## Background
Packaging-machine builders need a robot that lifts filled vials from a laned table into the pockets of a cartoner. We will sell them, from our catalogue, a four-axis SCARA arm on its own pedestal with a vacuum gripper for vials. It belongs in the upper middle of the market: cost matters, but downtime matters more.

## Goals
- Reach 600 mm, payload 10 kg including the gripper, lift stroke 200 mm.
- Top speeds: shoulder 450°/s, elbow 700°/s, lift 2,300 mm/s, tool rotation 1,700°/s.
- Travel each way: shoulder 110°, elbow 130°, tool 100° with the gripper fitted.
- Tool inertia up to 0.25 kg m²; repeatability ±0.02 mm.
- 200 vials a minute, two shifts a day.
- No drive needs retensioning in service.
- The moving cable set can be changed on site without re-pinning a wire.
- If power or air fails, neither load nor vials drop.

## Constraints
- 1,000 a year.
- Vials: 30 g, 22 mm across, with flat caps of at least 18 mm. They stand in five lanes at 27 mm pitch and six rows, equally spaced over 448 mm. Caps are 220 mm above the machine frame at the table, 140 mm at the pockets.
- Frame: four M12 on 300 by 220 mm. Footprint within 450 by 450 mm, height within 1,050 mm.
- Arm base: four M10 on a 160 mm square. Tools fit a 20 mm shaft.
- Arm up to 35 kg, everything up to 80 kg.
- 200 V supply, 1,000 W of motors, air at 5 bar. The controller has its own cabinet.
- Sixteen signal wires and two spare 6 mm air lines at the forearm.
- Dry indoor hall.
- We have machining, sheet-metal, welding and assembly shops, and regular suppliers of castings, forgings, profiles, plastics, rubber, heat treatment, coatings, motion parts and electrics.

---

## What 200 vials a minute asks

A gripper for one row of five vials would need 40 trips a minute, or 1.5 s each. One for all six rows takes 30 vials and leaves 9 s. I take the large gripper.

I plan 1.2 s to pick, 1.6 s to swing, 1.6 s to place and 1.6 s to return. With 1.5 s for gripping and releasing, a trip takes 7.5 s: 240 vials a minute. The gripper is estimated at 3.2 kg and thirty vials add 0.9 kg, so the catalogue payload of 10 kg sizes the arm.

## Drives without belts

The common layout puts the lift and roll motors mid-forearm and drives the tool shaft through toothed belts. That keeps weight off the tip, but belts need retensioning, so it loses.

Instead, a hollow roll motor and hollow gear surround the tool shaft. The bought motor and resolver parts weigh 0.58 kg; at 0.6 m they add only 0.2 kg m² at the shoulder. The lift motor turns an upright ball screw directly, 78 mm behind the shaft, and a bridge joins the two. The price is a moment of 500 N × 0.078 m = 39 N m, which the bridge's bearing pair, the ball spline and the roll gear's bearing must carry.

Shoulder and elbow each have a servo on a strain wave gear with its own crossed roller bearing.

## Torque and speed, axis by axis

**Shoulder.** Stretched, with full payload, the inertia is about 10 × 0.6² + 12 × 0.48² plus inner link, tool and rotor, near 8 kg m². Swinging 70° in 1.6 s takes 1.9 rad/s², or 15 N m. The 400 W motor and 50:1 gear give 44 N m rated and 125 peak. At 450°/s the motor turns at 3,750 rpm, inside the gear's 5,600 on grease; an 80:1 gear would pull harder, but take 6,000.

**Elbow.** A 200 W motor at 50:1 gives 22 N m rated and 65 peak. It turns at 5,830 rpm at 700°/s, inside the gear's 6,500 on grease.

**Roll.** The 30:1 gear bears 16 N m peak. With 0.25 kg m² that is 64 rad/s², enough for 100° in about 0.33 s. Top speed needs 8,500 rpm.

**Lift.** About 11.5 kg moves with full payload, and weighs 113 N. A 200 W motor on 20 mm lead gives 180 N rated and 500 peak; 2,300 mm/s is 6,900 rpm. Holding takes 113 × 0.020 / 2π = 0.36 N m, and the spring-applied brake gives 1.3.

The shoulder gear's bearing limits the lift. It allows 258 N m of tilt. At 600 mm, 320 N makes 192 N m and the links' weight adds an estimated 64. The controller therefore allows 500 N only within 400 mm of reach, and 320 N at 600. That leaves 2 N m on an estimate, so the links' moment must be worked out from weighed parts, and both forces lowered if it is higher.

## Links and base from profiles

Castings could taper and save weight, but need patterns or dies and cores. Both links are boxes of constant section, so at 1,000 a year I saw them from 6063-T6 extrusions and mill only seats, hatches and windows. The base is made the same way.

The inner link is 128 by 72 mm with an 18 mm floor and 14 mm roof, thick enough for gear screws. The outer link is 108 by 68 mm. Its motor pilots and gear seats are bored in one set-up, because each gear runs on its motor's axis.

Moulded ABS caps close the link ends. The tall cover, lift motor cover and elbow cap are ABS too; no structural load passes through them.

## Bridge, shaft and hollow motor

The bridge is milled from 6061-T6, 125 by 52 by 28 mm. Two angular contact bearings sit back to back around a lip in it. A steel spacer, ground to that lip, lets the locknut clamp the inner rings without overloading the balls.

The roll motor's housing and end bell are turned, with each bearing seat cut in the same chucking as the bore or spigot that joins the two: the air gap is only 0.5 mm. The rotor shaft is C45 with a 21 mm bore around the 20 mm tool shaft.

## Cables that come off in one piece

Leading the cables through the joints would look tidier. But the motors' shafts fill the shoulder and elbow gears. It would take two more hollow drives, and the harness would have to be threaded through both at every change. I lead the harness over the arm in a conduit arch. Its forearm end drops through a window under the harness plate; its base end slides into a notch open to the rear. It carries twenty user wires and three 6 mm tubes. The ejector uses one tube, which leaves two.

The gripper's own hose runs outside the forearm in three clips and limits roll to 120° each way.

## Gripper and vacuum

Six extruded heads hang from a 470 mm bar with a vacuum gallery in it. Each head has five 15 mm bellows cups at 27 mm pitch. At 0.7 bar a cup's 13 mm mouth pulls 0.07 × 133 = 9 N on a 0.3 N vial. Check valves in the stems limit the loss at an empty place. The ejector's supply valve is normally open, so it draws on without power; a non-return valve holds the vacuum without air. Stainless combs at both ends reach between the lanes.

## Standing at the right height

A welded steel pedestal of 180 mm and a cast iron riser of 72 mm put the base 252 mm above the frame. The cups then work from about 130 to 330 mm, which covers both cap heights. Laser-cut stainless skins close the pedestal and come off to reach the M12 anchors.

## Ends of travel

Shoulder and elbow have steel stops with urethane buffers, met 1° past the software limits. At the shoulder, 125 N m on a 68 mm lever is 1.8 kN. Dampers end the lift's stroke, 2 mm past each limit. Roll has no hard stop.

## Assembly and service

Pedestal and riser come first. The shoulder gear joins inner link and base, and its motor rises through the base's hatch. The hollow motor is built and phased on the bench. The outer link is then filled with its roll and lift drives and set on the elbow gear; the elbow motor follows from above. Harness, panels, covers and gripper follow. Removable covers give access to the motors' plugs.

## Check against the brief

- **Reach, stroke:** met: 600 mm, 200 mm.
- **Payload:** the drives move 10 kg; the tilt on all three gears' bearings has still to be checked with the gear maker.
- **Elbow speed:** not shown at full load. The motor turns fast enough for 700°/s, but with an estimated 2 kg m² about the elbow, 65 N m needs about 263° of the 290° range to reach it and stop. The inertia and the motor's peak torque at 5,830 rpm have to be worked out before release.
- **Shoulder speed:** met, 450°/s, but only on long swings at full load: with 8 kg m², 125 N m needs about 226° of the 260° range to reach it and stop.
- **Roll speed:** not yet met. The motor reaches it, but the gear's grease limit is 7,300 rpm, or 1,460°/s. The short peaks need the gear maker's release. With 0.25 kg m² on the shaft, roll misses its speed in any case: within the hose's 240° of travel, 16 N m reaches about 940°/s. Full speed would take 0.25 × 29.7² / 4.19 = 53 N m and a far heavier wrist. Question to the buyer: will 1,460°/s do, and 940°/s at full inertia?
- **Lift speed:** missed at full payload and reach. With 320 N, even ignoring the screw's inertia, a 200 mm stroke peaks at 2.2 m/s. More needs a larger, dearer shoulder gear and a wider inner link to seat it: will the buyer accept less there?
- **Travel:** met joint by joint: 130°, 145°, and 120° at the tool, for 110°, 130° and 100°. With the elbow folded far back the long gripper can strike the base, so the controller has to bar those poses.
- **Tool inertia:** met on torque: turning 0.25 kg m² through 100° in 1.6 s takes 0.25 × 2.7 = 0.7 N m of the gear's 16.
- **Repeatability:** to be tested.
- **Vial rate:** 240 a minute planned; grip time to be tested.
- **Two-shift duty:** conduit and hose life to be tested; the life of gears, bearings and ball screw has to be calculated for this duty.
- **No retensioning:** met; there are no belts.
- **Cable change:** met; the harness comes with its plates and sockets fitted.
- **Power or air failure:** the brake holds the load; how long the vacuum lasts without air is to be tested.
- **Vial pattern and heights:** met: six heads over 448 mm, five cups each at 27 mm, 15 mm cups on 18 mm caps, and 130 to 330 mm of height for caps at 140 and 220.
- **Frame, base and tool fits:** met: M12 on 300 by 220 mm, M10 on a 160 mm square, and a 20 mm shaft.
- **Size:** met: about 404 by 369 mm with screw heads, within 450 by 450, and 927 mm high, within 1,050.
- **Mass:** met by estimate: arm 31 kg of 35, total 68.5 kg of 80.
- **Supply:** met: 200 V, 400 + 3 × 200 = 1,000 W of motors, air at 5 bar.
- **User lines:** met: twenty wires for sixteen, and the two spare tubes.
- **Dry indoor hall:** met: the steel parts we make are stainless, painted, zinc-plated or blackened wherever they are exposed.
- **Volume and cost:** the processes suit 1,000 a year; not costed.

One hazard remains. The joint stops bear peak drive torque and an overrun at teaching speed. After a full-speed crash, buffers, bolts and gear must be renewed. A stop that breaks lets the arm swing on into people, so the stops must be enlarged to hold at full speed and load: ½ × 8 × 7.85² = 247 J at the shoulder and ½ × 2 × 12.2² = 149 J at the elbow. The buffers' stroke, the posts and their seats have still to be worked out. Longer buffers may cost some spare travel; more than 17° each way at the shoulder, or 13° at the elbow, would also cost top speed at full load.

## Next

The model that follows has none of this yet, and all four points hold up its release:

1. Strengthen the stops.
2. Settle the roll gear's top speed and the tilt on all three gears' bearings with the gear maker.
3. Get the buyer's answers on roll and lift speed.
4. Work out the inertia about the elbow and its motor's peak torque at 5,830 rpm.

design.py (build123d, millimetres) builds the pieces and their assembly, and ends with product, the parts list, where each made piece names the folder of its shop programs. Part 1 of 4:

FILE: design.py
"""Beltless four-axis SCARA, 600 mm reach and 10 kg payload, on its pedestal with a vial gripper."""

import functools
import math
from collections import namedtuple

from build123d import *


# ---------------------------------------------------------------- faces and hole patterns
# A face is a plane whose normal points out of the metal. +X is forward along base, link or gripper.
def top(z):
    return Plane.XY.offset(z)


def under(z):
    return Plane((0, 0, z), x_dir=(1, 0, 0), z_dir=(0, 0, -1))


def front(x):
    return Plane((x, 0, 0), x_dir=(0, 1, 0), z_dir=(1, 0, 0))


def back(x):
    return Plane((x, 0, 0), x_dir=(0, -1, 0), z_dir=(-1, 0, 0))


def left(y):
    return Plane((0, y, 0), x_dir=(-1, 0, 0), z_dir=(0, 1, 0))


def right(y):
    return Plane((0, y, 0), x_dir=(1, 0, 0), z_dir=(0, -1, 0))


def polar(r, angle):
    return r * math.cos(math.radians(angle)), r * math.sin(math.radians(angle))


def bolt_circle(d, count, start=0):
    return [polar(d / 2, start + 360 * k / count) for k in range(count)]


def corners(x, y, centre=0):
    return [(centre + x, y), (centre - x, y), (centre - x, -y), (centre + x, -y)]


# kind: "plain", "reamed", "tapped" (right through a wall of that depth) or "blind" (tapped to that depth); fine: a pitch of its own
Holes = namedtuple("Holes", "face points d depth kind fine", defaults=["plain", 0])
Link = namedtuple("Link", "width height rear nose floor roof side crown screw_y")
Gear = namedtuple("Gear", "ratio spline_d ring_d length ring_z wave_d wave_h spline_pcd ring_pcd screw bore spline_seal ring_seal")
Bearing = namedtuple("Bearing", "bore d width")
Groove = namedtuple("Groove", "d z")  # for the O-ring on a spigot of that diameter
Seal = namedtuple("Seal", "cord width depth")  # an O-ring's cord and its groove
Window = namedtuple("Window", "x length width r")

CENTRE = [(0, 0)]
PITCH = {3: 0.5, 4: 0.7, 5: 0.8, 6: 1, 7: 1, 8: 1.25, 10: 1.5, 12: 1, 15: 1, 17: 1, 32: 1.5}  # fine threads from M12 up
CLEAR = {3: 3.4, 4: 4.5, 5: 5.5, 6: 6.6, 8: 9, 10: 11, 12: 13.5, 32: 32.4}
RUN_OUT = 3  # pitches that a blind hole is drilled past its thread
LEAD_IN = 0.5  # chamfer on seats and spigots
SEAL_LEAD = 30  # degrees of a lead-in that an O-ring passes
FIT = 0.02  # play of a spigot in its H7 seat
BOND = 0.04  # play of a glued seat
PROUD = 0.3  # a ring stands out of its seat, so that its retainer clamps it
STRETCH = 0.5  # a damper's bore is under its shaft
DOWEL_D, DOWEL_L, PIN_D, PIN_L = 8, 20, 4, 10  # ISO 2338

# ---------------------------------------------------------------- axes
INNER_REACH, OUTER_REACH, STROKE = 300, 300, 200
SHOULDER_RANGE, ELBOW_RANGE, ROLL_RANGE = 130, 145, 360
OVERTRAVEL, OVERSWING = 2, 1  # mm and degrees from a software limit to its buffer
SHOULDER_POSE, ELBOW_POSE, ROLL_POSE = -48, -91, 127
BASE_H, INNER_Z, OUTER_Z, HEIGHT = 185, 214, 311, 675  # above the mounting face
SCREW_OFFSET = 78  # ball screw behind the tool shaft
SCREW_X = OUTER_REACH - SCREW_OFFSET

# ---------------------------------------------------------------- bought drives
# Greased hat-type strain wave units with crossed roller bearings and stock teeth: 25-50, 20-50 and 17-30 bear mean torques of 72, 44 and
# 12 N m, and repeated peaks of 127, 73 and 16. At top speed they see 3750, 5830 and 8500 rpm, for under 0.6 s a move; the controller keeps
# the mean under 3500. Their limits are 7500, 10000 and 10000 rpm in oil, but 5600, 6500 and 7300 on grease: the roll's peaks
# need the gear maker's release for the grease. The roll unit's cam is bored to 25 mm
SHOULDER_GEAR = Gear(50, 85, 110, 34, 10, 61, 12, 77, 102, 4, 64, 67, 92)
ELBOW_GEAR = Gear(50, 70, 90, 29, 9.5, 49, 10, 62, 84, 3, 54, 55, 76)
ROLL_GEAR = Gear(30, 60, 80, 26.5, 7.5, 41, 9, 54, 74, 3, 44, 46, 66)
SPLINE_SCREWS, RING_SCREWS, SPLINE_THREAD = 16, 12, 12
GEAR_SEAT, BASE_SEAT = 2, 3  # depth of the gears' seats in the links and in the base
WAVE_Z, WAVE_HUB_D, WAVE_HUB_Z, WAVE_SET_Z = 1.5, 26, -10, -1
ROLL_HUB_D, ROLL_HUB_Z, ROLL_SET_Z = 36, 19, 15
GEAR_SEAL = Seal(1, 1.4, 0.8)  # in the grooves that the gears come with
SEAL = Seal(1.5, 2, 1.15)  # on spigots, motor pilots and pickup heads: squeezed 23%, and 14 to 30% at the ends of the tolerances
MOTOR_SEAL_D, SPIGOT_SEAL_INSET = 51, 2.3
SET_SCREW_L = 6

# AC servos with the standard 60 mm flange: pilot 50, bolt circle 70
SERVO_W, SERVO_FLANGE_T, SERVO_PILOT_D, SERVO_PILOT_H, SERVO_CORNER = 60, 7, 50, 3, 8
SERVO_BOLTS = bolt_circle(70, 4, 45)
SERVO_400_L, SERVO_200_L, BRAKE_L, RESOLVER_L, SERVO_ROTOR_D = 68, 50, 28, 20, 32
SERVO_SHAFT_D, SERVO_SHAFT_L, LIFT_SHAFT_D, LIFT_SHAFT_L, SERVO_TAIL_D = 14, 30, 11, 17, 9
KEY_W, KEY_L, KEY_Z, KEY_R = 5, 16, 11, 4  # DIN 6885 key; its underside lies KEY_R from the axis
SOCKET_X, SOCKET_L, SOCKET_DEPTH, SOCKET_WALL = 34.6, 10, 6, 0.9
BRAKE_PLUG, POWER_PLUG, RESOLVER_PLUG, PLUG_T = 4.1, 10.1, 13.1, 7.1  # mouths of two-row Micro-Fit 3.0 sockets with 2, 6 and 8 pins
POWER_Y, RESOLVER_Y, BRAKE_Y = -7.5, 6.5, -17
MOTOR_BEARING, SCREW_BEARING, BRIDGE_BEARING = Bearing(25, 37, 7), Bearing(15, 32, 9), Bearing(17, 35, 10)


def spline_bolts(gear):
    return bolt_circle(gear.spline_pcd, SPLINE_SCREWS, 180 / SPLINE_SCREWS)


def ring_bolts(gear):
    return bolt_circle(gear.ring_pcd, RING_SCREWS, 180 / RING_SCREWS)


# ---------------------------------------------------------------- stops
# A dowel takes the blow from the block into its link, and each sleeve stands in a seat. The buffers bear the drives' peak torque
# and an overrun at teaching speed; after a crash at full speed, buffers, bolts and gear are renewed.
STOP_L, STOP_W, STOP_H, STOP_PITCH = 20, 50, 23, 22
STOP_SCREW_X, STOP_FLAG_X = -3, 7  # the screws stand inboard, and leave a solid track for the shoulder's origin sensor
BUFFER_D, SHOULDER_BUFFER_H, ELBOW_BUFFER_H, BUFFER_Z, BUFFER_STUD = 20, 8, 4, 10, 5
SLEEVE_D, SLEEVE_H, SLEEVE_SUNK, SLEEVE_SEAT_Z, SLEEVE_WELL_D = 20, 26, 3, 17, 13.5
POST_THREAD, POST_THREAD_L, POST_RELIEF_D, POST_RELIEF_W, POST_FLATS, POST_FLATS_H = 8, 12, 6.4, 2.5, 17, 5  # the elbow's solid post
SHOULDER_STOP_R, ELBOW_STOP_R = 68, 58
SHOULDER_STOP_Y, ELBOW_STOP_Y = ((STOP_W + SLEEVE_D) / 2 + h for h in (SHOULDER_BUFFER_H, ELBOW_BUFFER_H))
# A sleeve stands square before the middle of a buffer when the joint has run through its overswing
SHOULDER_SLEEVE_R, ELBOW_SLEEVE_R = math.hypot(SHOULDER_STOP_R, SHOULDER_STOP_Y), math.hypot(ELBOW_STOP_R, ELBOW_STOP_Y)
SHOULDER_STOP_ANGLE = SHOULDER_RANGE + OVERSWING + math.degrees(math.atan2(SHOULDER_STOP_Y, SHOULDER_STOP_R))
STOP_HEADS = Holes(under(0), [(STOP_SCREW_X, -STOP_PITCH / 2), (STOP_SCREW_X, STOP_PITCH / 2)], 11, 6)
STOP_BOLTS = Holes(under(STOP_HEADS.depth), STOP_HEADS.points, CLEAR[6], STOP_H - STOP_HEADS.depth)
STOP_DOWEL = Holes(top(STOP_H), CENTRE, DOWEL_D, DOWEL_L / 2 + 1, "reamed")
STOP_BUFFERS = [Holes(face, [(0, BUFFER_Z)], 4, BUFFER_STUD + 0.5, "blind") for face in (left(STOP_W / 2), right(-STOP_W / 2))]

# Inductive origin sensors, M5 x 0.5, each with one solid flag: the shoulder's stop block, the elbow's stop post, a pin in the roll gear.
# A search backs off the flag and always meets the same edge; that edge gives the motor's turn, and the resolver the angle in it
SENSOR_D, SENSOR_PITCH, SENSOR_L, SENSOR_GAP, SENSOR_NUT_H, DOG_H = 5, 0.5, 30, 0.7, 2.5, 4.5
SENSOR_NUT_FLATS = 7  # the sensor's own nut, whose corners clear the roll motor wherever it locks


def sleeve_holes(z, points, wall):
    """The seats of stop sleeves in a roof, and the threads under them."""
    return Holes(top(z), points, SLEEVE_D, SLEEVE_SUNK), Holes(top(z - SLEEVE_SUNK), points, 8, wall - SLEEVE_SUNK, "tapped")


def sensor_hole(face, point, wall):
    return Holes(face, [point], SENSOR_D, wall, "tapped", SENSOR_PITCH)


# ---------------------------------------------------------------- base
BASE_FRONT, BASE_L, BASE_W, FOOT_H = 65, 200, 180, 14
BASE_REAR, BASE_MID = BASE_FRONT - BASE_L, BASE_FRONT - BASE_L / 2
BASE_ANKLE, BASE_WAIST, BASE_CREASE, BASE_BELLY, BASE_TOP = (70, FOOT_H), (67, 38), (70, 66), (74, 128), (69, BASE_H)
BASE_ROOM_W, BASE_FLOOR, BASE_ROOF, BASE_ROOM_R, BASE_HATCH_D = 110, 24, 18, 1.5, 106
FLANGE_SEAT_Z, FLANGE_SEAT_D, BASE_HEADS_Z, BASE_HEADS_D = BASE_H - BASE_ROOF + 1, 105, 172.5, 86
BASE_CONDUIT_X, CONDUIT_RISE, FITTING_D = -114, 215, 32
PANEL_T, PANEL_INSET, PLATE_T = 4, 1, 3
BASE_BOLTS = Holes(under(0), corners(80, 80, BASE_MID), CLEAR[10], FOOT_H)  # M10 on a 160 square
DOWEL_SUNK, DOWEL_Y, DOWEL_FLOAT = 12, 80, 3  # one in a hole and one in a slot
BASE_DOWEL = Holes(under(0), [(BASE_MID, DOWEL_Y)], DOWEL_D, FOOT_H, "reamed")
BASE_GEAR_BOLTS = Holes(top(BASE_H - BASE_SEAT), spline_bolts(SHOULDER_GEAR), CLEAR[4], BASE_H - BASE_SEAT - BASE_HEADS_Z)
BASE_FLANGE_BOLTS = Holes(top(BASE_H), corners(*polar(47.5, 65)), 4, BASE_H - FLANGE_SEAT_Z, "tapped")
BASE_STOP_SEATS, BASE_STOPS = sleeve_holes(BASE_H, [polar(SHOULDER_SLEEVE_R, s * SHOULDER_STOP_ANGLE) for s in (1, -1)], BASE_ROOF)
BASE_STAYS = Holes(top(BASE_H), [(-90, 38), (-90, -38)], 8, BASE_ROOF, "tapped")  # for the stay that locks the shoulder in transport, not for lifting
# The conduit's fitting stands on a plate that lies flush in the roof. The notch under it is open to the rear, so the harness is laid in sideways with its plugs on
CONDUIT_NOTCH, CONDUIT_RECESS, CONDUIT_PLATE_PLAY = Window(BASE_REAR + 10, 66, 44, 8.5), Window(BASE_REAR + 10, 72, 66, 8.5), 0.3
CONDUIT_PLATE_BOLTS = Holes(top(BASE_H - PLATE_T), [(BASE_CONDUIT_X, 27), (BASE_CONDUIT_X, -27)], 4, 8, "blind")
BASE_SENSOR = sensor_hole(top(BASE_H), polar(SHOULDER_STOP_R + STOP_FLAG_X, -40), BASE_ROOF)
BASE_EARTH_WELLS = Holes(under(0), [(BASE_CONDUIT_X + 4, y) for y in (-9, 9)], 8, 14)  # a driver reaches the screws through the conduit's notch
BASE_EARTHS = Holes(under(BASE_EARTH_WELLS.depth), BASE_EARTH_WELLS.points, 4, BASE_FLOOR - BASE_EARTH_WELLS.depth, "tapped")
PANEL_POINTS = [(y, z) for y in (-61, 61) for z in (8, BASE_H - 9)]
REAR_PANEL_POINTS = PANEL_POINTS + [(y, BASE_H / 2) for y, _ in PANEL_POINTS[::2]]
BASE_PANEL_BOLTS = [Holes(face, points, 4, 10, "blind") for face, points in ((front(BASE_FRONT), PANEL_POINTS), (back(BASE_REAR), REAR_PANEL_POINTS))]

# Service ports: M32 x 1.5 cable glands, 6 mm push-in unions, D-sub 25 sockets, M4 earth terminal
FITTING_AF, FITTING_NECK_D, FITTING_BORE, FITTING_H, FITTING_THREAD, LOCKNUT_AF, LOCKNUT_H = 36, 30, 25, 50, 12, 36, 5
FITTING_HEX_H, FITTING_NUT_Z, FITTING_NUT_D, FITTING_INSERT_H, FITTING_DOME_Z, FITTING_NECK_Z = 7, 11, 41, 12, 27, 34
CONDUIT_D, CONDUIT_BORE = 27, 20  # this stock conduit is the smallest that is only half filled
BUNDLE_D, ROBOT_CABLE_D = 17, 13.5
UNION_H, UNION_THREAD, UNION_HOLE_D, HOSE_D, HOSE_BORE = 17, 9, 12.5, 6, 4
DSUB_CUTOUT, DSUB_PITCH, DSUB_FLANGE_T, DSUB_BACK, JACK_POST_L = (42, 11.5), 47, 1, 6, 5
TIE_MOUNT_W, TIE_MOUNT_H, FLOOR_TIE_X, WALL_TIE_X, WALL_TIE_Z, BASE_TIE_X, BASE_TIE_Z = 19, 4, 148, 228, 26, -62, 112
GLAND_AT, REAR_DSUB_AT = (0, 50), (0, 96)  # on the rear panel
REAR_UNIONS = Holes(top(PANEL_T), [(-38, z) for z in (40, 61, 82)], UNION_HOLE_D, PANEL_T)
DSUB_POCKET, DSUB_WEB, DSUB_HOLE_D, DSUB_NUT_D, DSUB_NUT_H = Window(REAR_DSUB_AT[0], 56, 15, 3.5), 1.2, 3.2, 5, 3  # the wired socket goes in from inside
REAR_DSUB_BOLTS = Holes(under(PANEL_T - DSUB_WEB), [(REAR_DSUB_AT[0] + s * DSUB_PITCH / 2, -REAR_DSUB_AT[1]) for s in (-1, 1)], DSUB_HOLE_D, DSUB_WEB)
EARTH_STUD, EARTH_LUG_T, EARTH_WASHER_T = Holes(top(PANEL_T), [(40, 40)], 4, PANEL_T, "tapped"), 0.8, 0.5

# Motor flanges
FLANGE_T, SHOULDER_FLANGE_D, SHOULDER_SPIGOT_H, ELBOW_FLANGE_D, SPIGOT_H = 8, 104, 11, 86, 9
SHOULDER_GROOVE = Groove(SHOULDER_GEAR.bore, FLANGE_T + SHOULDER_SPIGOT_H - SPIGOT_SEAL_INSET)
ELBOW_GROOVE = Groove(ELBOW_GEAR.bore, FLANGE_T + SPIGOT_H - SPIGOT_SEAL_INSET)
ROLL_GROOVE = Groove(ROLL_GEAR.bore, SPIGOT_SEAL_INSET - SPIGOT_H)
FLANGE_MOTOR_BOLTS = Holes(under(0), SERVO_BOLTS, 4, FLANGE_T, "tapped")
SHOULDER_FLANGE_BOLTS = Holes(under(0), BASE_FLANGE_BOLTS.points, CLEAR[4], FLANGE_T)
ELBOW_FLANGE_BOLTS = Holes(under(0), corners(*polar(39, 65)), CLEAR[4], FLANGE_T)

# ---------------------------------------------------------------- pedestal and riser
PEDESTAL_W, PEDESTAL_L, PEDESTAL_X = 395, 360, -100
PEDESTAL_H, PEDESTAL_T, LEG_W, LEG_WALL, LEG_R, LEG_INSET, FOOT_RIM = 180, 12, 40, 3, 6, 30, 60
LEG_L = PEDESTAL_H - 2 * PEDESTAL_T
LEG_POINTS = corners(PEDESTAL_L / 2 - LEG_INSET, PEDESTAL_W / 2 - LEG_INSET)
ANCHOR_POINTS = corners(PEDESTAL_L / 2 - LEG_INSET, 110)  # M12 into the machine frame
SKIN_T, SKIN_SCREW_INSET = 1.5, 14
END_SKIN_ROW = [k * (PEDESTAL_W / 2 - SKIN_SCREW_INSET) for k in (-1, 0, 1)]
SIDE_SKIN_ROW = [k * (PEDESTAL_L / 2 - 2 * SKIN_SCREW_INSET) for k in (-1, 1)]
END_SKIN_BOLTS = [Holes(face, [(u, PEDESTAL_T / 2) for u in END_SKIN_ROW], 5, 8, "blind") for face in (front(PEDESTAL_L / 2), back(-PEDESTAL_L / 2))]
SIDE_SKIN_BOLTS = [Holes(face, [(u, PEDESTAL_T / 2) for u in SIDE_SKIN_ROW], 5, 8, "blind") for face in (left(PEDESTAL_W / 2), right(-PEDESTAL_W / 2))]
RISER_H, RISER_L, RISER_W, RISER_R, RISER_DRAFT = 72, 206, 184, 5, 1
RISER_ROOM = Window(BASE_MID, 170, 134, 30)
RISER_BASE_BOLTS = Holes(top(RISER_H), BASE_BOLTS.points, 10, 19, "blind")
RISER_BOLTS = Holes(under(0), corners(50, 79, BASE_MID), 10, 21, "blind")
PEDESTAL_BOLTS = Holes(top(PEDESTAL_T), [(x - PEDESTAL_X, y) for x, y in RISER_BOLTS.points], CLEAR[10] + 1, PEDESTAL_T)
PEDESTAL_BOND = Holes(top(PEDESTAL_T), LEG_POINTS[2:3], 8, PEDESTAL_T, "tapped")  # for the machine's earth strap
RISER_DOWELS = Holes(top(RISER_H), [(BASE_MID, -DOWEL_Y), (BASE_MID, DOWEL_Y)], DOWEL_D, DOWEL_SUNK + 2, "reamed")

# Vacuum supply on the pedestal: the switch beside the riser, the ejector behind it
EJECTOR_AT, EJECTOR, EJECTOR_H, NOZZLE_D, SILENCER_D, SILENCER_L = (-120, 38), Window(30, 100, 60, 2), 25, 1.5, 16, 30
SWITCH_AT, SWITCH, SWITCH_H, SWITCH_FOOT_T = (96, -148), Window(0, 30, 22, 1.5), 26, 3
PORT_D, PORT_L, PORT_Z, GAUGE_Y, GAUGE_D, GAUGE_BORE, SWITCH_LEAD_Z = 12, 10, 10, -18, 4, 2.5, 21
EJECTOR_INLET_X, EJECTOR_OUTLET_X = EJECTOR.x - EJECTOR.length / 2 - PORT_L, EJECTOR.x + EJECTOR.length / 2 + SILENCER_L
EJECTOR_POINTS, SWITCH_POINTS = [(-10, 22), (70, -22)], [(-31, -6), (-31, 6)]
PEDESTAL_EJECTOR_BOLTS = Holes(top(PEDESTAL_T), [(EJECTOR_AT[0] - y, EJECTOR_AT[1] + x) for x, y in EJECTOR_POINTS], 4, PEDESTAL_T, "tapped")
PEDESTAL_SWITCH_BOLTS = Holes(top(PEDESTAL_T), [(SWITCH_AT[0] + x, SWITCH_AT[1] + y) for x, y in SWITCH_POINTS], 3, 6, "blind")

# ---------------------------------------------------------------- links (extruded boxes
INNER = Link(width=128, height=72, rear=-58, nose=INNER_REACH + 54, floor=18, roof=14, side=12, crown=250, screw_y=54.5)
OUTER = Link(width=108, height=68, rear=-76, nose=OUTER_REACH + 52, floor=13, roof=8, side=7, crown=200, screw_y=44.5)
LINK_BULGE, LINK_R, LINK_GUSSET = 3, 5, 6
GROOVE_Z, GROOVE_W, GROOVE_DEPTH = 20, 1.6, 0.8
CAP_H, CAP_TAPER, CAP_R, CAP_SCREW_Z, CAP_WELL_D = 18, 0.7, 3.5, 6.5, 7
WALL, DRAFT = 2.5, 1  # moulded caps


def cap_points(link):
    return [(s * link.screw_y, z) for s in (-1, 1) for z in (CAP_SCREW_Z, link.height - CAP_SCREW_Z)]


def cap_bolts(link):
    return [Holes(face, cap_points(link), 3, 7, "blind") for face in (front(link.nose), back(link.rear))]


def stop_holes(link, radius):
    """For the screws and the dowel of a stop block."""
    return Holes(under(0), [(radius + x, y) for x, y in STOP_HEADS.points], 6, link.floor, "tapped"), Holes(under(0), [(radius, 0)], DOWEL_D, link.floor, "reamed")


INNER_SHOULDER_BOLTS = Holes(under(GEAR_SEAT), ring_bolts(SHOULDER_GEAR), 4, 11.5, "blind")
# The elbow gear's screws carry the whole outer arm: their threads run right through the roof, outside the gear's O-ring
INNER_ELBOW_BOLTS = Holes(top(INNER.height - GEAR_SEAT), [(INNER_REACH + x, y) for x, y in ring_bolts(ELBOW_GEAR)], 3, INNER.roof - GEAR_SEAT, "tapped")
INNER_STOP_SEAT, INNER_STOP = sleeve_holes(INNER.height, [(INNER_REACH - ELBOW_SLEEVE_R, 0)], INNER.roof)
INNER_BLOCK_HOLES, OUTER_BLOCK_HOLES = stop_holes(INNER, SHOULDER_STOP_R), stop_holes(OUTER, ELBOW_STOP_R)
# Seats for four M8 lifting eyes, above and around the centre of mass with the shoulder at 0 and the elbow folded or stretched;
# plugged flush in service
INNER_EYES = Holes(top(INNER.height), [(-20, 41), (-20, -41)], 8, INNER.roof, "tapped")
OUTER_EYES = Holes(top(OUTER.height), [(57.5, 34), (57.5, -34)], 8, OUTER.roof, "tapped")

OUTER_WEB, ELBOW_HATCH_D, ROLL_HATCH_D = 4.5, 87, 86
MOTOR_SEAT_Z = OUTER.floor - 1  # faced under each hatch, square to the gear's seat
HATCH_DEPTH = OUTER.roof + LINK_GUSSET
OUTER_GEARS = [(0, ELBOW_GEAR, ELBOW_HATCH_D), (OUTER_REACH, ROLL_GEAR, ROLL_HATCH_D)]
OUTER_GEAR_BOLTS = [Holes(under(GEAR_SEAT), [(at + x, y) for x, y in spline_bolts(gear)], CLEAR[3], OUTER_WEB) for at, gear, _ in OUTER_GEARS]
# Each head has a well of its own, so that the motors' pilots run through the whole floor
OUTER_GEAR_WELLS = Holes(top(MOTOR_SEAT_Z), [point for holes in OUTER_GEAR_BOLTS for point in holes.points], 6, MOTOR_SEAT_Z - GEAR_SEAT - OUTER_WEB)
OUTER_FLANGE_BOLTS = Holes(under(0), ELBOW_FLANGE_BOLTS.points, 4, OUTER.floor, "tapped")
HARNESS_WINDOW, LIFT_WINDOW, LIFT_PAD = Window(122, 96, 66, 8.5), Window(SCREW_X - 8, 79, 64, 8.5), Window(SCREW_X, 62, 62, 8.5)
LIFT_PAD_Z = OUTER.height - OUTER.roof + 1
OUTER_LIFT_BOLTS = Holes(top(OUTER.height), [(SCREW_X + x, y) for x, y in SERVO_BOLTS], CLEAR[4], OUTER.height - LIFT_PAD_Z)
OUTER_EARTH = Holes(under(0), [(100, 27)], 4, OUTER.floor, "tapped")  # its seat is masked
ELBOW_SENSOR = sensor_hole(under(0), polar(ELBOW_SLEEVE_R, 150), OUTER.floor)
ROLL_SENSOR = sensor_hole(under(0), (OUTER_REACH + ROLL_GEAR.ring_pcd / 2 + 0.5, 0), OUTER.floor)

# Three clips lead the gripper's hose down one flank, under the link and along the other flank, clear of the inner link
CLIP_W, CLIP_T, CLIP_REACH, CLIP_XS = 10, 1.2, 10, (-10, 135, 255)
OUTER_CLIP_BOLTS = [Holes(left(OUTER.width / 2), [(-CLIP_XS[0], OUTER.height / 2)], 4, OUTER.side, "tapped"), Holes(under(0), [(CLIP_XS[1], 0)], 4, 7, "blind"),
                    Holes(right(-OUTER.width / 2), [(CLIP_XS[2], OUTER.height / 2)], 4, OUTER.side, "tapped")]

# Harness plate and elbow cap
PLATE, ARM_CONDUIT_X, ARM_DSUB_X = Window(123, 110, 88, 4), 96, 136
PLATE_BOLTS = Holes(top(OUTER.height), corners(49, 38, PLATE.x), 4, OUTER.roof, "tapped")
ARM_UNIONS = Holes(top(PLATE_T), [(158, y) for y in (21, 0, -21)], UNION_HOLE_D, PLATE_T)
ARM_DSUB_BOLTS = Holes(top(PLATE_T), [(ARM_DSUB_X, s * DSUB_PITCH / 2) for s in (-1, 1)], 3, PLATE_T, "tapped")
ELBOW_CAP_D, ELBOW_CAP_H, ELBOW_CAP_W, ELBOW_CAP_T, ELBOW_CAP_R, ELBOW_CAP_WELL_D = 90, 30, 93, 8, 4, 8.5
ELBOW_CAP_BOLTS = Holes(top(OUTER.height), corners(38, 38), 4, OUTER.roof, "tapped")

# Tall cover, measured from the tool shaft
COVER_H, COVER_W, COVER_WALL, COVER_DRAFT = HEIGHT - OUTER_Z - OUTER.height, 92, 2.8, 0.6
COVER_REAR, COVER_STEP_X, COVER_STEP, COVER_SKIRT_H, COVER_R, COVER_EDGE_R = -110, -48, 2, 22, 7, 5
NOSE_FRONT, NOSE_MIDDLE, NOSE_TOP, NOSE_BOW, NOSE_R = 48, 42, 30, 9, 14
NOSE_DROP, NOSE_SLOPE = 13, 7  # its roof lies lower than the rear band, and falls forward
SKIRT_SWEEP = [(10, COVER_SKIRT_H), (-28, 27), (-46, 35), (-57, 52)]  # the skirt's edge rises and blends into the rear band
BACK_W, BACK_RIM, BACK_STEP = 74, 11, 1
RAIL_L, RAIL_W, RAIL_X, RAIL_Y = 56, 12, -71, 36.8
RAIL_BOLTS = Holes(top(RAIL_W), [(-10, 0), (10, 0)], CLEAR[4], RAIL_W)
RAIL_COVER_BOLTS = Holes(left(RAIL_W / 2), [(-21, RAIL_W / 2), (21, RAIL_W / 2)], 4, RAIL_W, "tapped")
OUTER_RAIL_BOLTS = Holes(top(OUTER.height), corners(RAIL_BOLTS.points[1][0], RAIL_Y, OUTER_REACH + RAIL_X), 4, OUTER.roof, "tapped")
COVER_BOLTS = [Holes(face, [(s * RAIL_X + u, z) for u, z in RAIL_COVER_BOLTS.points], CLEAR[4], COVER_WALL + 1) for face, s in ((left(COVER_W / 2), -1), (right(-COVER_W / 2), 1))]

# Lift motor cover, measured from the ball screw
CUP_TRAY, CUP_TRAY_H, CUP, CUP_H, CUP_EDGE_R = Window(-13, 96, 88, 4), 13, Window(-7.5, 84, 74, 26), 80, 5
CUP_REAR_R = 34  # clears the inner link even with the elbow's buffer pressed flat
CUP_POINTS = corners(42, 38, CUP_TRAY.x)
OUTER_CUP_BOLTS = Holes(under(0), [(SCREW_X + x, y) for x, y in CUP_POINTS], 3, 7, "blind")

# ---------------------------------------------------------------- lift drive (under the covers
HOUSING_H, HOUSING_BOSS_D, HOUSING_TOP, HOUSING_ROOM_D, HOUSING_ROOM_H, HOUSING_LIP_D = 38, 48, 56, 36, 35, 28
THRUST_PROUD = 0.3  # a matched pair is up to 0.24 under its width
THRUST_Z = HOUSING_TOP + THRUST_PROUD
HOUSING_SEAT_Z = THRUST_Z - 2 * SCREW_BEARING.width
COUPLING_D, COUPLING_L, COUPLING_Z = 29, 24, 6
COUPLING_SCREWS = [(-9, 4), (-9, COUPLING_L - 4)]
HOUSING_MOTOR_BOLTS = Holes(under(0), SERVO_BOLTS, 4, 9, "blind")
HOUSING_LINK_BOLTS = Holes(top(HOUSING_H), SERVO_BOLTS, 4, 9, "blind")
HOUSING_RETAINER_BOLTS = Holes(top(HOUSING_TOP), bolt_circle(40, 4), 3, 7, "blind")
HOUSING_KEY_HOLES = Holes(back(-SERVO_W / 2), [(u, COUPLING_Z + z) for u, z in COUPLING_SCREWS], 7, SERVO_W / 2 - 10)  # face the harness window
RETAINER_T, SCREW_RETAINER_BORE, BRIDGE_RETAINER_W = 3, 27, 41
BALL_SCREW_D, BALL_SCREW_LEAD, BALL_SCREW_END_D, BALL_SCREW_END_Z, BALL_SCREW_TOP = 20, 20, 12, 19, 332  # runs at 6900 rpm, whirls at 9700
DAMPER_D, DAMPER_Z, DAMPER_H = 30, 63, 18
BALL_NUT_D, BALL_NUT_SEAT_D, BALL_NUT_FLANGE, BALL_NUT_FLANGE_T, BALL_NUT_WIPER = 39, 39.4, (41, 52), 10, 5
BRIDGE_W, BRIDGE_H, BRIDGE_FRONT, BRIDGE_REAR, BRIDGE_CORNER, BRIDGE_LIP_D = 52, 28, 23, -102, 8, 30
# Two angular contact bearings stand back to back on the bridge's lip. Their lines of contact meet the axis 33 apart, and carry the moment
# of the offset screw. The locknut (10 N m, 2.9 kN) clamps the inner rings on a spacer, which is ground within 0.003 to the lip as measured:
# the balls get only the light preload that is ground into the bearings. The retainer keeps their grease in.
BRIDGE_SUNK, BRIDGE_SPACER_D = 0.2, 22.5
BRIDGE_SEAT_H = BRIDGE_BEARING.width + BRIDGE_SUNK
BRIDGE_LIP_H = BRIDGE_H - 2 * BRIDGE_SEAT_H
BALL_NUT_POINTS = corners(13, 21)
BRIDGE_NUT_BOLTS = Holes(top(BRIDGE_H), [(x - SCREW_OFFSET, y) for x, y in BALL_NUT_POINTS], 4, 11, "blind")
BRIDGE_RETAINER_BOLTS = Holes(under(0), corners(15.5, 15.5), 3, 7, "blind")

# ---------------------------------------------------------------- roll drive and tool shaft
# Hollow motor
ROLL_D, ROLL_FLATS, ROLL_H, ROLL_LIP_D, ROLL_FLOOR, WASHER_H, WASHER_T, WASHER_PRESS = 82, 66, 49, 31, 2, 1, 0.4, 0.2
STATOR_D, STATOR_BORE, STATOR_Z, STATOR_H, MAGNET_D, MAGNET_Z, MAGNET_H = 60, 38, 5, 38, 37, 9, 30
ROLL_SOCKET_Y, ROLL_SOCKET_Z, RESOLVER_SOCKET_Y, NOTCH_W, NOTCH_Z = 37.8, 33, 37, SOCKET_L + 0.4, 28
BELL_SPIGOT_H, BELL_FLANGE_T, BELL_D, BELL_H, BELL_SEAT_Z, BELL_LIP_Z, BELL_NOTCH_W = 3, 6, 64, 24, 6, 9, 18
RING_RESOLVER_D, RING_RESOLVER_BORE, RING_RESOLVER_H, LID_T, LID_BORE = 50, 34, 10, 2, 23
QUILL_D, QUILL_BORE, QUILL_BOTTOM, QUILL_SHOULDER, QUILL_TOP, QUILL_FLAT, QUILL_FLAT_W = 28, 21, -44, 48, 72, 12, 8
TRACK_D, TRACK_TOP, TRACK_LEAD_D, TRACK_LEAD_L = 24, -32, 22, 3  # the seal's track lies under the bearing's bore, behind an 18 degree lead-in
MAGNET_STOP_D, MAGNET_STOP_H, RESOLVER_RING_Z, RESOLVER_RING_H = 30, 5, 1, 7
JOURNAL_D = MOTOR_BEARING.bore + 0.01  # m5
# Phasing: magnet sleeve and resolver ring are keyed in line on the shaft, and the housing's notch clocks the stator, together within 4 degrees.
# With direct current in the windings, the resolver is trimmed to zero in its notch, which gives 7 degrees each way, and clamped by the lid.
INDEX_W, INDEX_PLAY, MAGNET_KEYWAY_R, RESOLVER_KEYWAY_R, MAGNET_KEY_L = 3, 0.1, 12.8, 11.7, 26
RESOLVER_SEAT_Z = BELL_H - RING_RESOLVER_H + PROUD
QUILL_KEYWAYS = [(MAGNET_KEYWAY_R, WASHER_H - 1, MAGNET_Z + MAGNET_KEY_L), (RESOLVER_KEYWAY_R, ROLL_H + RESOLVER_SEAT_Z, QUILL_TOP + 1)]  # floor, and centres of the ends
QUILL_FLAT_Z = GEAR_SEAT - MOTOR_SEAT_Z - ROLL_SET_Z
WAVE_NECK_Z = GEAR_SEAT - MOTOR_SEAT_Z + MOTOR_BEARING.width - WASHER_H  # the wave generator's neck stops on the lower bearing
SPACER_H = ROLL_H + RESOLVER_SEAT_Z + RESOLVER_RING_Z - QUILL_SHOULDER - MOTOR_BEARING.width  # from the upper bearing to the resolver's ring
ROLL_TIE_POINTS, BELL_POINTS = corners(*polar(36.5, 52)), corners(*polar(36.5, 38))
ROLL_TIE_BOLTS = Holes(top(ROLL_H), ROLL_TIE_POINTS, CLEAR[4], ROLL_H)
ROLL_BELL_BOLTS = Holes(top(ROLL_H), BELL_POINTS, 3, 7, "blind")
BELL_BOLTS = [Holes(under(0), ROLL_TIE_POINTS, CLEAR[4], BELL_FLANGE_T), Holes(under(0), BELL_POINTS, CLEAR[3], BELL_FLANGE_T)]
BELL_LID_BOLTS = Holes(top(BELL_H), bolt_circle(57, 4, 45), 3, 7, "blind")
OUTER_TIE_BOLTS = Holes(under(0), [(OUTER_REACH + x, y) for x, y in ROLL_TIE_POINTS], 4, OUTER.floor, "tapped")

OUTPUT_D, OUTPUT_RIM_T, OUTPUT_BOSS_D, OUTPUT_T, OUTPUT_LIP_D, LIP_SEAL_D, LIP_SEAL_H = 84, 6.5, 59, 9.5, 26.5, 32, 4
NOSE_FLANGE_D, NOSE_FLANGE_T, SPLINE_NUT_D, SPLINE_NUT_L = 54, 7.5, 36, 51.5  # the flanged spline nut is piloted and screwed to the output flange
OUTPUT_GEAR_BOLTS = Holes(top(OUTPUT_RIM_T), ring_bolts(ROLL_GEAR), 3, OUTPUT_RIM_T, "tapped")
OUTPUT_NOSE_BOLTS = Holes(top(OUTPUT_T), bolt_circle(45, 6, 30), 4, 5.2, "blind")  # they stop short of the grease
NOSE_BOLTS = Holes(under(0), OUTPUT_NOSE_BOLTS.points, CLEAR[4], NOSE_FLANGE_T)
SHAFT_D, SHAFT_BORE, SHAFT_L, SHAFT_NECK_L, SHAFT_NECK_BORE = 20, 14, 471, 34.5, 11  # tool end 20 h7; length below the bridge
SHAFT_FLAT, SHAFT_FLAT_Z, SHAFT_FLAT_L = 9, 30, 10  # a set screw in this sunk flat clocks the tool and keeps it from dropping
BUMPER_D, BUMPER_H, COLLAR_D, COLLAR_H, SLIT_W = 30, 4, 40, 14, 1.5
COLLAR_SCREW_R, COLLAR_SEAT = 14.5, 8
COLLAR_HEAD = Holes(front(COLLAR_D / 2), [(-COLLAR_SCREW_R, COLLAR_H / 2)], 8, COLLAR_D / 2 - COLLAR_SEAT)
COLLAR_BOLT = Holes(front(COLLAR_SEAT), COLLAR_HEAD.points, CLEAR[4], COLLAR_SEAT)
COLLAR_THREAD = Holes(front(0), COLLAR_HEAD.points, 4, 16, "tapped")

# ---------------------------------------------------------------- gripper
HUB_L, HUB_W, HUB_H, HUB_Y, HUB_CORNER, HUB_SCREW_R = 36, 40, 60, -2, 2, 15
HUB_RELIEF_Z = 15.5  # a cross slit frees the clamp from the foot that is screwed to the bar
HUB_HEADS = Holes(front(HUB_L / 2), [(-HUB_SCREW_R, z) for z in (22, 37, 52)], 8, 8)
HUB_BOLTS = Holes(front(HUB_L / 2 - HUB_HEADS.depth), HUB_HEADS.points, CLEAR[4], HUB_L / 2 - HUB_HEADS.depth)
HUB_THREADS = Holes(front(0), HUB_HEADS.points, 4, 11, "blind")
HUB_BAR_BOLTS = Holes(under(0), corners(12, 12), 5, 10, "blind")
HUB_SET = Holes(left(HUB_Y + HUB_W / 2), [(0, SHAFT_FLAT_Z)], 6, HUB_Y + HUB_W / 2 - SHAFT_FLAT, "tapped")
HUB_PINS = Holes(under(0), [(0, -14), (-5, 17)], PIN_D, PIN_L / 2 + 1, "reamed")  # the bar fits one way round
BAR_L, BAR_W, BAR_T, BAR_R, GALLERY_D = 470, 66, 12, 1, 5  # vacuum galleries
HEADS, LANES, LANE_PITCH = 6, 5, 27  # number of heads
HEAD_T, HEAD_W, HEAD_H, HEAD_GALLERY_Z, FEED_D = 22, 136, 36, 21, 4.2
HEAD_XS = [(BAR_L - HEAD_T) * (0.5 - k / (HEADS - 1)) for k in range(HEADS)]
LANE_YS = [LANE_PITCH * (k - (LANES - 1) / 2) for k in range(LANES)]
HEAD_BAR_BOLTS = Holes(top(HEAD_H), [(0, -20), (0, 20)], 4, 7.5, "blind")
HEAD_FEED = Holes(top(HEAD_H), CENTRE, FEED_D, HEAD_H - HEAD_GALLERY_Z)
HEAD_PINS = Holes(top(HEAD_H), [(0, -27.5), (0, 27.5)], PIN_D, HUB_PINS.depth, "reamed")
HEAD_PORT = Holes(top(HEAD_H), [(0, -44)], 7, 6, "blind")
HEAD_CUPS = Holes(under(0), [(0, y) for y in LANE_YS], 5, 6, "blind")
HEAD_DUCTS = [HEAD_FEED._replace(points=CENTRE + HEAD_PORT.points), Holes(under(0), HEAD_CUPS.points, FEED_D, HEAD_GALLERY_Z)]
HEAD_PLUGS = [Holes(face, [(0, HEAD_GALLERY_Z)], 6, 7, "blind") for face in (left(HEAD_W / 2), right(-HEAD_W / 2))]
HEAD_COMB_BOLTS = Holes(front(HEAD_T / 2), [(y, 9) for y in LANE_YS] + [(-44, 26)], 3, 5, "blind")
BAR_HUB_BOLTS = Holes(top(BAR_T), HUB_BAR_BOLTS.points, CLEAR[5], BAR_T)
HEAD_PIN_PLAY = 0.1  # takes up the scatter between a head's two dowels
BAR_PINS = [Holes(under(0), points, PIN_D + play, BAR_T, "reamed")
            for points, play in ((HUB_PINS.points, FIT), ([(x, y) for x in HEAD_XS for _, y in HEAD_PINS.points], HEAD_PIN_PLAY))]
BAR_HEAD_WELLS = Holes(top(BAR_T), [(x, y) for x in HEAD_XS for _, y in HEAD_BAR_BOLTS.points], 8, 4.5)
BAR_HEAD_BOLTS = Holes(top(BAR_T - BAR_HEAD_WELLS.depth), BAR_HEAD_WELLS.points, CLEAR[4], BAR_T - BAR_HEAD_WELLS.depth)
FEED_SEAL_D = 6
BAR_SEALS = Holes(under(0), [(x, 0) for x in HEAD_XS], FEED_SEAL_D + 2 * SEAL.cord, SEAL.depth)
BAR_FEEDS = Holes(under(0), BAR_SEALS.points, FEED_D, BAR_T / 2)
BAR_PLUGS = [Holes(face, [(0, BAR_T / 2)], 6, 8, "blind") for face in (front(BAR_L / 2), back(-BAR_L / 2))]  # the depth includes the tap's lead
COMB_T, COMB_DROP, COMB_TIP_W, COMB_ROOT_W, COMB_ROOT_Z, COMB_EAR_H = 1.5, 24, 7, 8, 3, 4
STEM_L, STEM_THREAD, SUCKER_D, SUCKER_H, STEM_BORE = 12, 5, 15, 8, 2.5
NIPPLE_D, NIPPLE_H = 14, 40


# ---------------------------------------------------------------- features
def rod(d, z0, z1, at=CENTRE, face=Plane.XY, mode=Mode.ADD):
    """Cylinders from z0 to z1 on a face of the part that is being built."""
    with Locations([face.location * Pos(x, y, (z0 + z1) / 2) for x, y in at]):
        Cylinder(d / 2, abs(z1 - z0), mode=mode)


def bore(d, z0, z1, at=CENTRE, face=Plane.XY):
    rod(d, z0, z1, at, face, Mode.SUBTRACT)


def block(xs, ys, zs, mode=Mode.ADD):
    with Locations(tuple(sum(span) / 2 for span in (xs, ys, zs))):
        Box(*(abs(b - a) for a, b in (xs, ys, zs)), mode=mode)


def about(width, middle=0):
    return middle - width / 2, middle + width / 2


def drill(*patterns):
    for holes in patterns:
        bore(holes.d, 0, -holes.depth, holes.points, holes.face)
        if holes.kind == "blind":
            bore(holes.d - PITCH[holes.d], 0, -holes.depth - RUN_OUT * PITCH[holes.d], holes.points, holes.face)


def lead_length(angle):
    return LEAD_IN / math.tan(math.radians(angle))


def seat(face, x, d, depth, lead=45):
    """A round seat with its lead-in."""
    bore(d, 0, -depth, [(x, 0)], face)
    with Locations(face.location * Pos(x, 0, -lead_length(lead) / 2)):
        Cone(d / 2, d / 2 + LEAD_IN, lead_length(lead), mode=Mode.SUBTRACT)


def rounded(window, face=Plane.XY, inset=0):
    with BuildSketch(face) as sketch:
        with Locations((window.x, 0)):
            RectangleRounded(window.length - 2 * inset, window.width - 2 * inset, window.r - inset)
    return sketch.sketch


def polygon(across_flats, z, sides=6):
    with BuildSketch(top(z)) as sketch:
        RegularPolygon(across_flats / 2, sides, major_radius=False, rotation=180 / sides)
    return sketch.sketch


def half_section(profile):
    """The face to revolve, from (diameter, z) corners."""
    with BuildSketch(Plane.XZ) as sketch:
        Polygon(*[(d / 2, z) for d, z in profile], align=None)
    return sketch.sketch


def stepped(z, outside, inside, edge=LEAD_IN):
    """Corners of a turned ring that starts at z. Both lists hold (diameter, up to z), with True after them where a
    lead-in is wanted on the step's free edges. Gives the outer and the inner contour, each rising in z."""
    contours = []
    for steps, way in ((outside, 1), (inside, -1)):
        points, start = [], z
        for k, (d, end, *lead) in enumerate(steps):
            first, last = (bool(lead) and (not 0 <= j < len(steps) or way * (d - steps[j][0]) > 2 * edge) for j in (k - 1, k + 1))
            points += [(d - 2 * way * edge, start), (d, start + edge)] if first else [(d, start)]
            points += [(d, end - edge), (d - 2 * way * edge, end)] if last else [(d, end)]
            start = end
        contours.append(points)
    return contours


def turn(contours):
    revolve(half_section(contours[0] + contours[1][::-1]), Axis.Z)


def spigot_groove(groove):
    z0, z1 = about(SEAL.width, groove.z)
    root = groove.d - 2 * SEAL.depth
    revolve(half_section([(root, z0), (groove.d, z0), (groove.d, z1), (root, z1)]), Axis.Z, mode=Mode.SUBTRACT)


def tube(d, bore_d, height):
    with BuildPart() as part:
        rod(d, 0, height)
        bore(bore_d, 0, height)
    return part.part


# ---------------------------------------------------------------- turned contours
def flange_contours(d, gear, spigot_h):
    return stepped(0, [(d, FLANGE_T, True), (gear.bore - FIT, FLANGE_T + spigot_h, True)],
                   [(MOTOR_SEAL_D + 2 * SEAL.cord, SEAL.depth), (SERVO_PILOT_D, FLANGE_T + spigot_h, True)])


SHOULDER_FLANGE = flange_contours(SHOULDER_FLANGE_D, SHOULDER_GEAR, SHOULDER_SPIGOT_H)
ELBOW_FLANGE = flange_contours(ELBOW_FLANGE_D, ELBOW_GEAR, SPIGOT_H)
STOP_SLEEVE = stepped(0, [(SLEEVE_D - 0.1, SLEEVE_H, True)], [(CLEAR[8], SLEEVE_SEAT_Z), (SLEEVE_WELL_D, SLEEVE_H)], 0.3)
STOP_POST = [(POST_RELIEF_D, -POST_THREAD_L), (POST_THREAD, 1 - POST_THREAD_L), (POST_THREAD, 0), *STOP_SLEEVE[0]]
BRIDGE_SPACER = stepped(0, [(BRIDGE_SPACER_D, BRIDGE_LIP_H, True)], [(BRIDGE_BEARING.bore + 0.1, BRIDGE_LIP_H, True)], 0.3)
RESOLVER_SPACER = stepped(0, [(QUILL_D + 0.5, SPACER_H, True)], [(MOTOR_BEARING.bore + 0.1, SPACER_H, True)], 0.3)
STOP_COLLAR = stepped(0, [(COLLAR_D, COLLAR_H, True)], [(SHAFT_D, COLLAR_H, True)])
ROLL_HOUSING = stepped(
    -SPIGOT_H,
    [(ROLL_GEAR.bore - FIT, 0, True), (ROLL_D, ROLL_H, True)],
    [(ROLL_LIP_D, -MOTOR_BEARING.width), (MOTOR_BEARING.d, ROLL_FLOOR, True), (STATOR_D - 4, STATOR_Z), (STATOR_D, ROLL_H, True)],
)
END_BELL = stepped(
    -BELL_SPIGOT_H,
    [(STATOR_D - FIT, 0, True), (ROLL_D, BELL_FLANGE_T, True), (BELL_D, BELL_H, True)],
    [(MOTOR_BEARING.d, BELL_SEAT_Z, True), (ROLL_LIP_D, BELL_LIP_Z), (RING_RESOLVER_D - 4, RESOLVER_SEAT_Z), (RING_RESOLVER_D, BELL_H, True)],
)
ROLL_QUILL = stepped(
    QUILL_BOTTOM,
    [(JOURNAL_D, WASHER_H), (QUILL_D, MAGNET_Z + MAGNET_H, True), (MAGNET_STOP_D, MAGNET_Z + MAGNET_H + MAGNET_STOP_H, True),
     (QUILL_D, QUILL_SHOULDER, True), (JOURNAL_D, QUILL_TOP, True)],
    [(QUILL_BORE, QUILL_TOP)],
    0.3,
)
ROLL_QUILL[0][:1] = [(TRACK_LEAD_D, QUILL_BOTTOM), (TRACK_D, QUILL_BOTTOM + TRACK_LEAD_L), (TRACK_D, TRACK_TOP), (JOURNAL_D, TRACK_TOP + TRACK_LEAD_L / 2)]
OUTPUT_FLANGE = stepped(
    -GEAR_SEAT,
    [(OUTPUT_D, OUTPUT_RIM_T, True), (OUTPUT_BOSS_D, OUTPUT_T + GEAR_SEAT, True)],
    [(ROLL_GEAR.ring_d, 0, True), (LIP_SEAL_D, LIP_SEAL_H, True), (OUTPUT_LIP_D, OUTPUT_T), (NOSE_FLANGE_D, OUTPUT_T + GEAR_SEAT, True)],
)


# ---------------------------------------------------------------- pedestal and riser
def make_pedestal_top():
    with BuildPart() as part:
        block(about(PEDESTAL_L), about(PEDESTAL_W), (0, PEDESTAL_T))
        drill(PEDESTAL_BOLTS, PEDESTAL_BOND, PEDESTAL_EJECTOR_BOLTS, PEDESTAL_SWITCH_BOLTS, *END_SKIN_BOLTS, *SIDE_SKIN_BOLTS)
    return part.part


def make_pedestal_foot():
    with BuildPart() as part:
        with BuildSketch():
            Rectangle(PEDESTAL_L, PEDESTAL_W)
            RectangleRounded(PEDESTAL_L - 2 * FOOT_RIM, PEDESTAL_W - 2 * FOOT_RIM, 20, mode=Mode.SUBTRACT)
        extrude(amount=PEDESTAL_T)
        bore(CLEAR[12], 0, PEDESTAL_T, ANCHOR_POINTS)
        drill(*END_SKIN_BOLTS, *SIDE_SKIN_BOLTS)
    return part.part

def make_pedestal_leg():
    with BuildPart() as part:
        with BuildSketch():
            RectangleRounded(LEG_W, LEG_W, LEG_R)
            RectangleRounded(LEG_W - 2 * LEG_WALL, LEG_W - 2 * LEG_WALL, LEG_R - LEG_WALL, mode=Mode.SUBTRACT)
        extrude(amount=LEG_L)
    return part.part


def skin(width, row):
    with BuildPart() as part:
        block(about(width), (0, PEDESTAL_H), (0, SKIN_T))
        fillet(part.edges().filter_by(Axis.Z), 1)
        bore(CLEAR[5] + 1, 0, SKIN_T, [(u, z) for u in row for z in (PEDESTAL_T / 2, PEDESTAL_H - PEDESTAL_T / 2)])
    return part.part


def make_end_skin():
    return skin(PEDESTAL_W + 2 * SKIN_T, END_SKIN_ROW)


def make_side_skin():
    return skin(PEDESTAL_L - 1, SIDE_SKIN_ROW)


def riser_body(stock=0):
    """The drafted frame, with machining stock on its top and bottom."""
    grown = stock * math.tan(math.radians(RISER_DRAFT))
    with BuildPart() as part:
        extrude(rounded(Window(BASE_MID, RISER_L, RISER_W, RISER_R), top(-stock), -grown), RISER_H + 2 * stock, taper=RISER_DRAFT)
        extrude(rounded(RISER_ROOM, under(RISER_H + stock), -2 * grown), RISER_H + 2 * stock, taper=2 * RISER_DRAFT, mode=Mode.SUBTRACT)
    return part.part


def make_riser():
    with BuildPart() as part:
        add(riser_body())
        drill(RISER_BASE_BOLTS, RISER_BOLTS, RISER_DOWELS)
    return part.part


# ---------------------------------------------------------------- base
def base_outline(foot_y, inset=0):
    """The base seen from the front: a foot, a hollow waist and a belly."""
    ankle, waist, crease, belly, crest = [(y - inset, min(z, BASE_H - inset)) for y, z in (BASE_ANKLE, BASE_WAIST, BASE_CREASE, BASE_BELLY, BASE_TOP)]
    foot = [(foot_y, inset), (foot_y, FOOT_H)] if foot_y > ankle[0] else [(ankle[0], inset)]
    with BuildSketch() as sketch:
        with BuildLine():
            Polyline((0, inset), *foot, ankle)
            ThreePointArc(ankle, waist, crease)
            ThreePointArc(crease, belly, crest)
            Line(crest, (0, crest[1]))
            mirror(about=Plane.YZ)
        make_face()
        fillet([v for v in sketch.vertices() if abs(v.X) > 1 and v.Y > BASE_BELLY[1]], 4)
        fillet([v for v in sketch.vertices() if abs(v.X) > 1 and v.Y < FOOT_H + 1], 1.2)
    return sketch.sketch


def base_section():
    with BuildSketch() as sketch:
        add(base_outline(BASE_W / 2))
        with Locations((0, BASE_FLOOR)):
            RectangleRounded(BASE_ROOM_W, BASE_H - BASE_ROOF - BASE_FLOOR, BASE_ROOM_R, align=(Align.CENTER, Align.MIN), mode=Mode.SUBTRACT)
    return sketch.sketch


def make_base():
    with BuildPart() as part:
        extrude(front(BASE_REAR) * base_section(), BASE_L, dir=(1, 0, 0))
        bore(BASE_HATCH_D, 0, BASE_FLOOR)
        seat(top(BASE_H), 0, SHOULDER_GEAR.spline_d, BASE_SEAT)
        seat(under(BASE_HEADS_Z), 0, SHOULDER_GEAR.bore, BASE_H - BASE_HEADS_Z, SEAL_LEAD)
        bore(BASE_HEADS_D, BASE_H - BASE_ROOF, BASE_HEADS_Z)
        bore(FLANGE_SEAT_D, BASE_H - BASE_ROOF, FLANGE_SEAT_Z)
        extrude(rounded(CONDUIT_RECESS, top(BASE_H)), -PLATE_T, mode=Mode.SUBTRACT)
        extrude(rounded(CONDUIT_NOTCH, top(BASE_H)), -BASE_ROOF, mode=Mode.SUBTRACT)
        with BuildSketch():
            with Locations((BASE_MID, DOWEL_Y)):
                SlotCenterToCenter(DOWEL_FLOAT, DOWEL_D + FIT, rotation=90)
        extrude(amount=FOOT_H, mode=Mode.SUBTRACT)
        drill(BASE_BOLTS, BASE_DOWEL, BASE_EARTH_WELLS, BASE_EARTHS, *BASE_PANEL_BOLTS)
        drill(BASE_GEAR_BOLTS, BASE_FLANGE_BOLTS, BASE_STOP_SEATS, BASE_STOPS, BASE_STAYS, CONDUIT_PLATE_BOLTS, BASE_SENSOR)
    return part.part


def make_conduit_plate():
    with BuildPart() as part:
        extrude(rounded(CONDUIT_RECESS, inset=CONDUIT_PLATE_PLAY), PLATE_T)
        split(bisect_by=front(BASE_REAR + CONDUIT_PLATE_PLAY))
        fillet(part.edges().filter_by(Axis.Z).group_by(Axis.X)[0], 1)
        bore(CLEAR[FITTING_D], 0, PLATE_T, [(BASE_CONDUIT_X, 0)])
        bore(CLEAR[4], 0, PLATE_T, CONDUIT_PLATE_BOLTS.points)
    return part.part


def make_front_panel():
    with BuildPart() as part:
        extrude(base_outline(0, PANEL_INSET), PANEL_T, dir=(0, 0, 1))
        bore(CLEAR[4], 0, PANEL_T, PANEL_POINTS)
    return part.part


def make_rear_panel():
    with BuildPart() as part:
        extrude(base_outline(0, PANEL_INSET), PANEL_T, dir=(0, 0, 1))
        bore(CLEAR[4], 0, PANEL_T, REAR_PANEL_POINTS)
        bore(CLEAR[FITTING_D], 0, PANEL_T, [GLAND_AT])
        block(about(DSUB_CUTOUT[0], REAR_DSUB_AT[0]), about(DSUB_CUTOUT[1], REAR_DSUB_AT[1]), (0, PANEL_T), Mode.SUBTRACT)
        extrude(rounded(DSUB_POCKET, Plane((0, REAR_DSUB_AT[1], 0))), PANEL_T - DSUB_WEB, mode=Mode.SUBTRACT)
        drill(REAR_UNIONS, REAR_DSUB_BOLTS, EARTH_STUD)
    return part.part


def make_shoulder_motor_flange():
    with BuildPart() as part:
        turn(SHOULDER_FLANGE)
        spigot_groove(SHOULDER_GROOVE)
        drill(FLANGE_MOTOR_BOLTS, SHOULDER_FLANGE_BOLTS)
    return part.part


def make_elbow_motor_flange():
    with BuildPart() as part:
        turn(ELBOW_FLANGE)
        spigot_groove(ELBOW_GROOVE)
        drill(FLANGE_MOTOR_BOLTS, ELBOW_FLANGE_BOLTS)
    return part.part


def make_stop_block():
    with BuildPart() as part:
        block(about(STOP_L), about(STOP_W), (0, STOP_H))
        drill(STOP_HEADS, STOP_BOLTS, STOP_DOWEL, *STOP_BUFFERS)
    return part.part


def make_stop_sleeve():
    with BuildPart() as part:
        turn(STOP_SLEEVE)
    return part.part


def make_stop_post():
    """The elbow's stop; its solid top is the flag of the origin sensor."""
    with BuildPart() as part:
        revolve(half_section([(0, -POST_THREAD_L), *STOP_POST, (0, SLEEVE_H)]), Axis.Z)
        revolve(half_section([(POST_RELIEF_D, -POST_RELIEF_W), (POST_THREAD, -POST_RELIEF_W), (POST_THREAD, 0), (POST_RELIEF_D, 0)]), Axis.Z, mode=Mode.SUBTRACT)
        for s in (-1, 1):
            block(about(SLEEVE_D), (s * POST_FLATS / 2, s * SLEEVE_D), (SLEEVE_H - POST_FLATS_H, SLEEVE_H), Mode.SUBTRACT)
    return part.part


# ---------------------------------------------------------------- links
def link_outline(link, inset=0, taper=0):
    """A link seen from its end: flat top and underside, bowed flanks."""
    half, z0, z1 = link.width / 2 - inset - taper, inset + taper, link.height - inset - taper
    edge = half - LINK_BULGE
    with BuildSketch() as sketch:
        with BuildLine():
            Line((-edge, z0), (edge, z0))
            ThreePointArc((edge, z0), (half, link.height / 2), (edge, z1))
            Line((edge, z1), (-edge, z1))
            ThreePointArc((-edge, z1), (-half, link.height / 2), (-edge, z0))
        make_face()
        fillet(sketch.vertices(), LINK_R - inset)
    return sketch.sketch


def link_section(link):
    with BuildSketch() as grooves:
        with Locations((0, GROOVE_Z)):
            Rectangle(link.width, GROOVE_W)
        add(link_outline(link, GROOVE_DEPTH), mode=Mode.SUBTRACT)
    with BuildSketch() as room:
        with Locations((0, link.floor)):
            Rectangle(link.width - 2 * link.side, link.height - link.floor - link.roof, align=(Align.CENTER, Align.MIN))
        chamfer(room.vertices().group_by(Axis.Y)[-1], LINK_GUSSET)
        fillet(room.vertices().group_by(Axis.Y)[0], LINK_GUSSET / 2)
    with BuildSketch() as sketch:
        add(link_outline(link))
        add([grooves.sketch, room.sketch], mode=Mode.SUBTRACT)
    return sketch.sketch
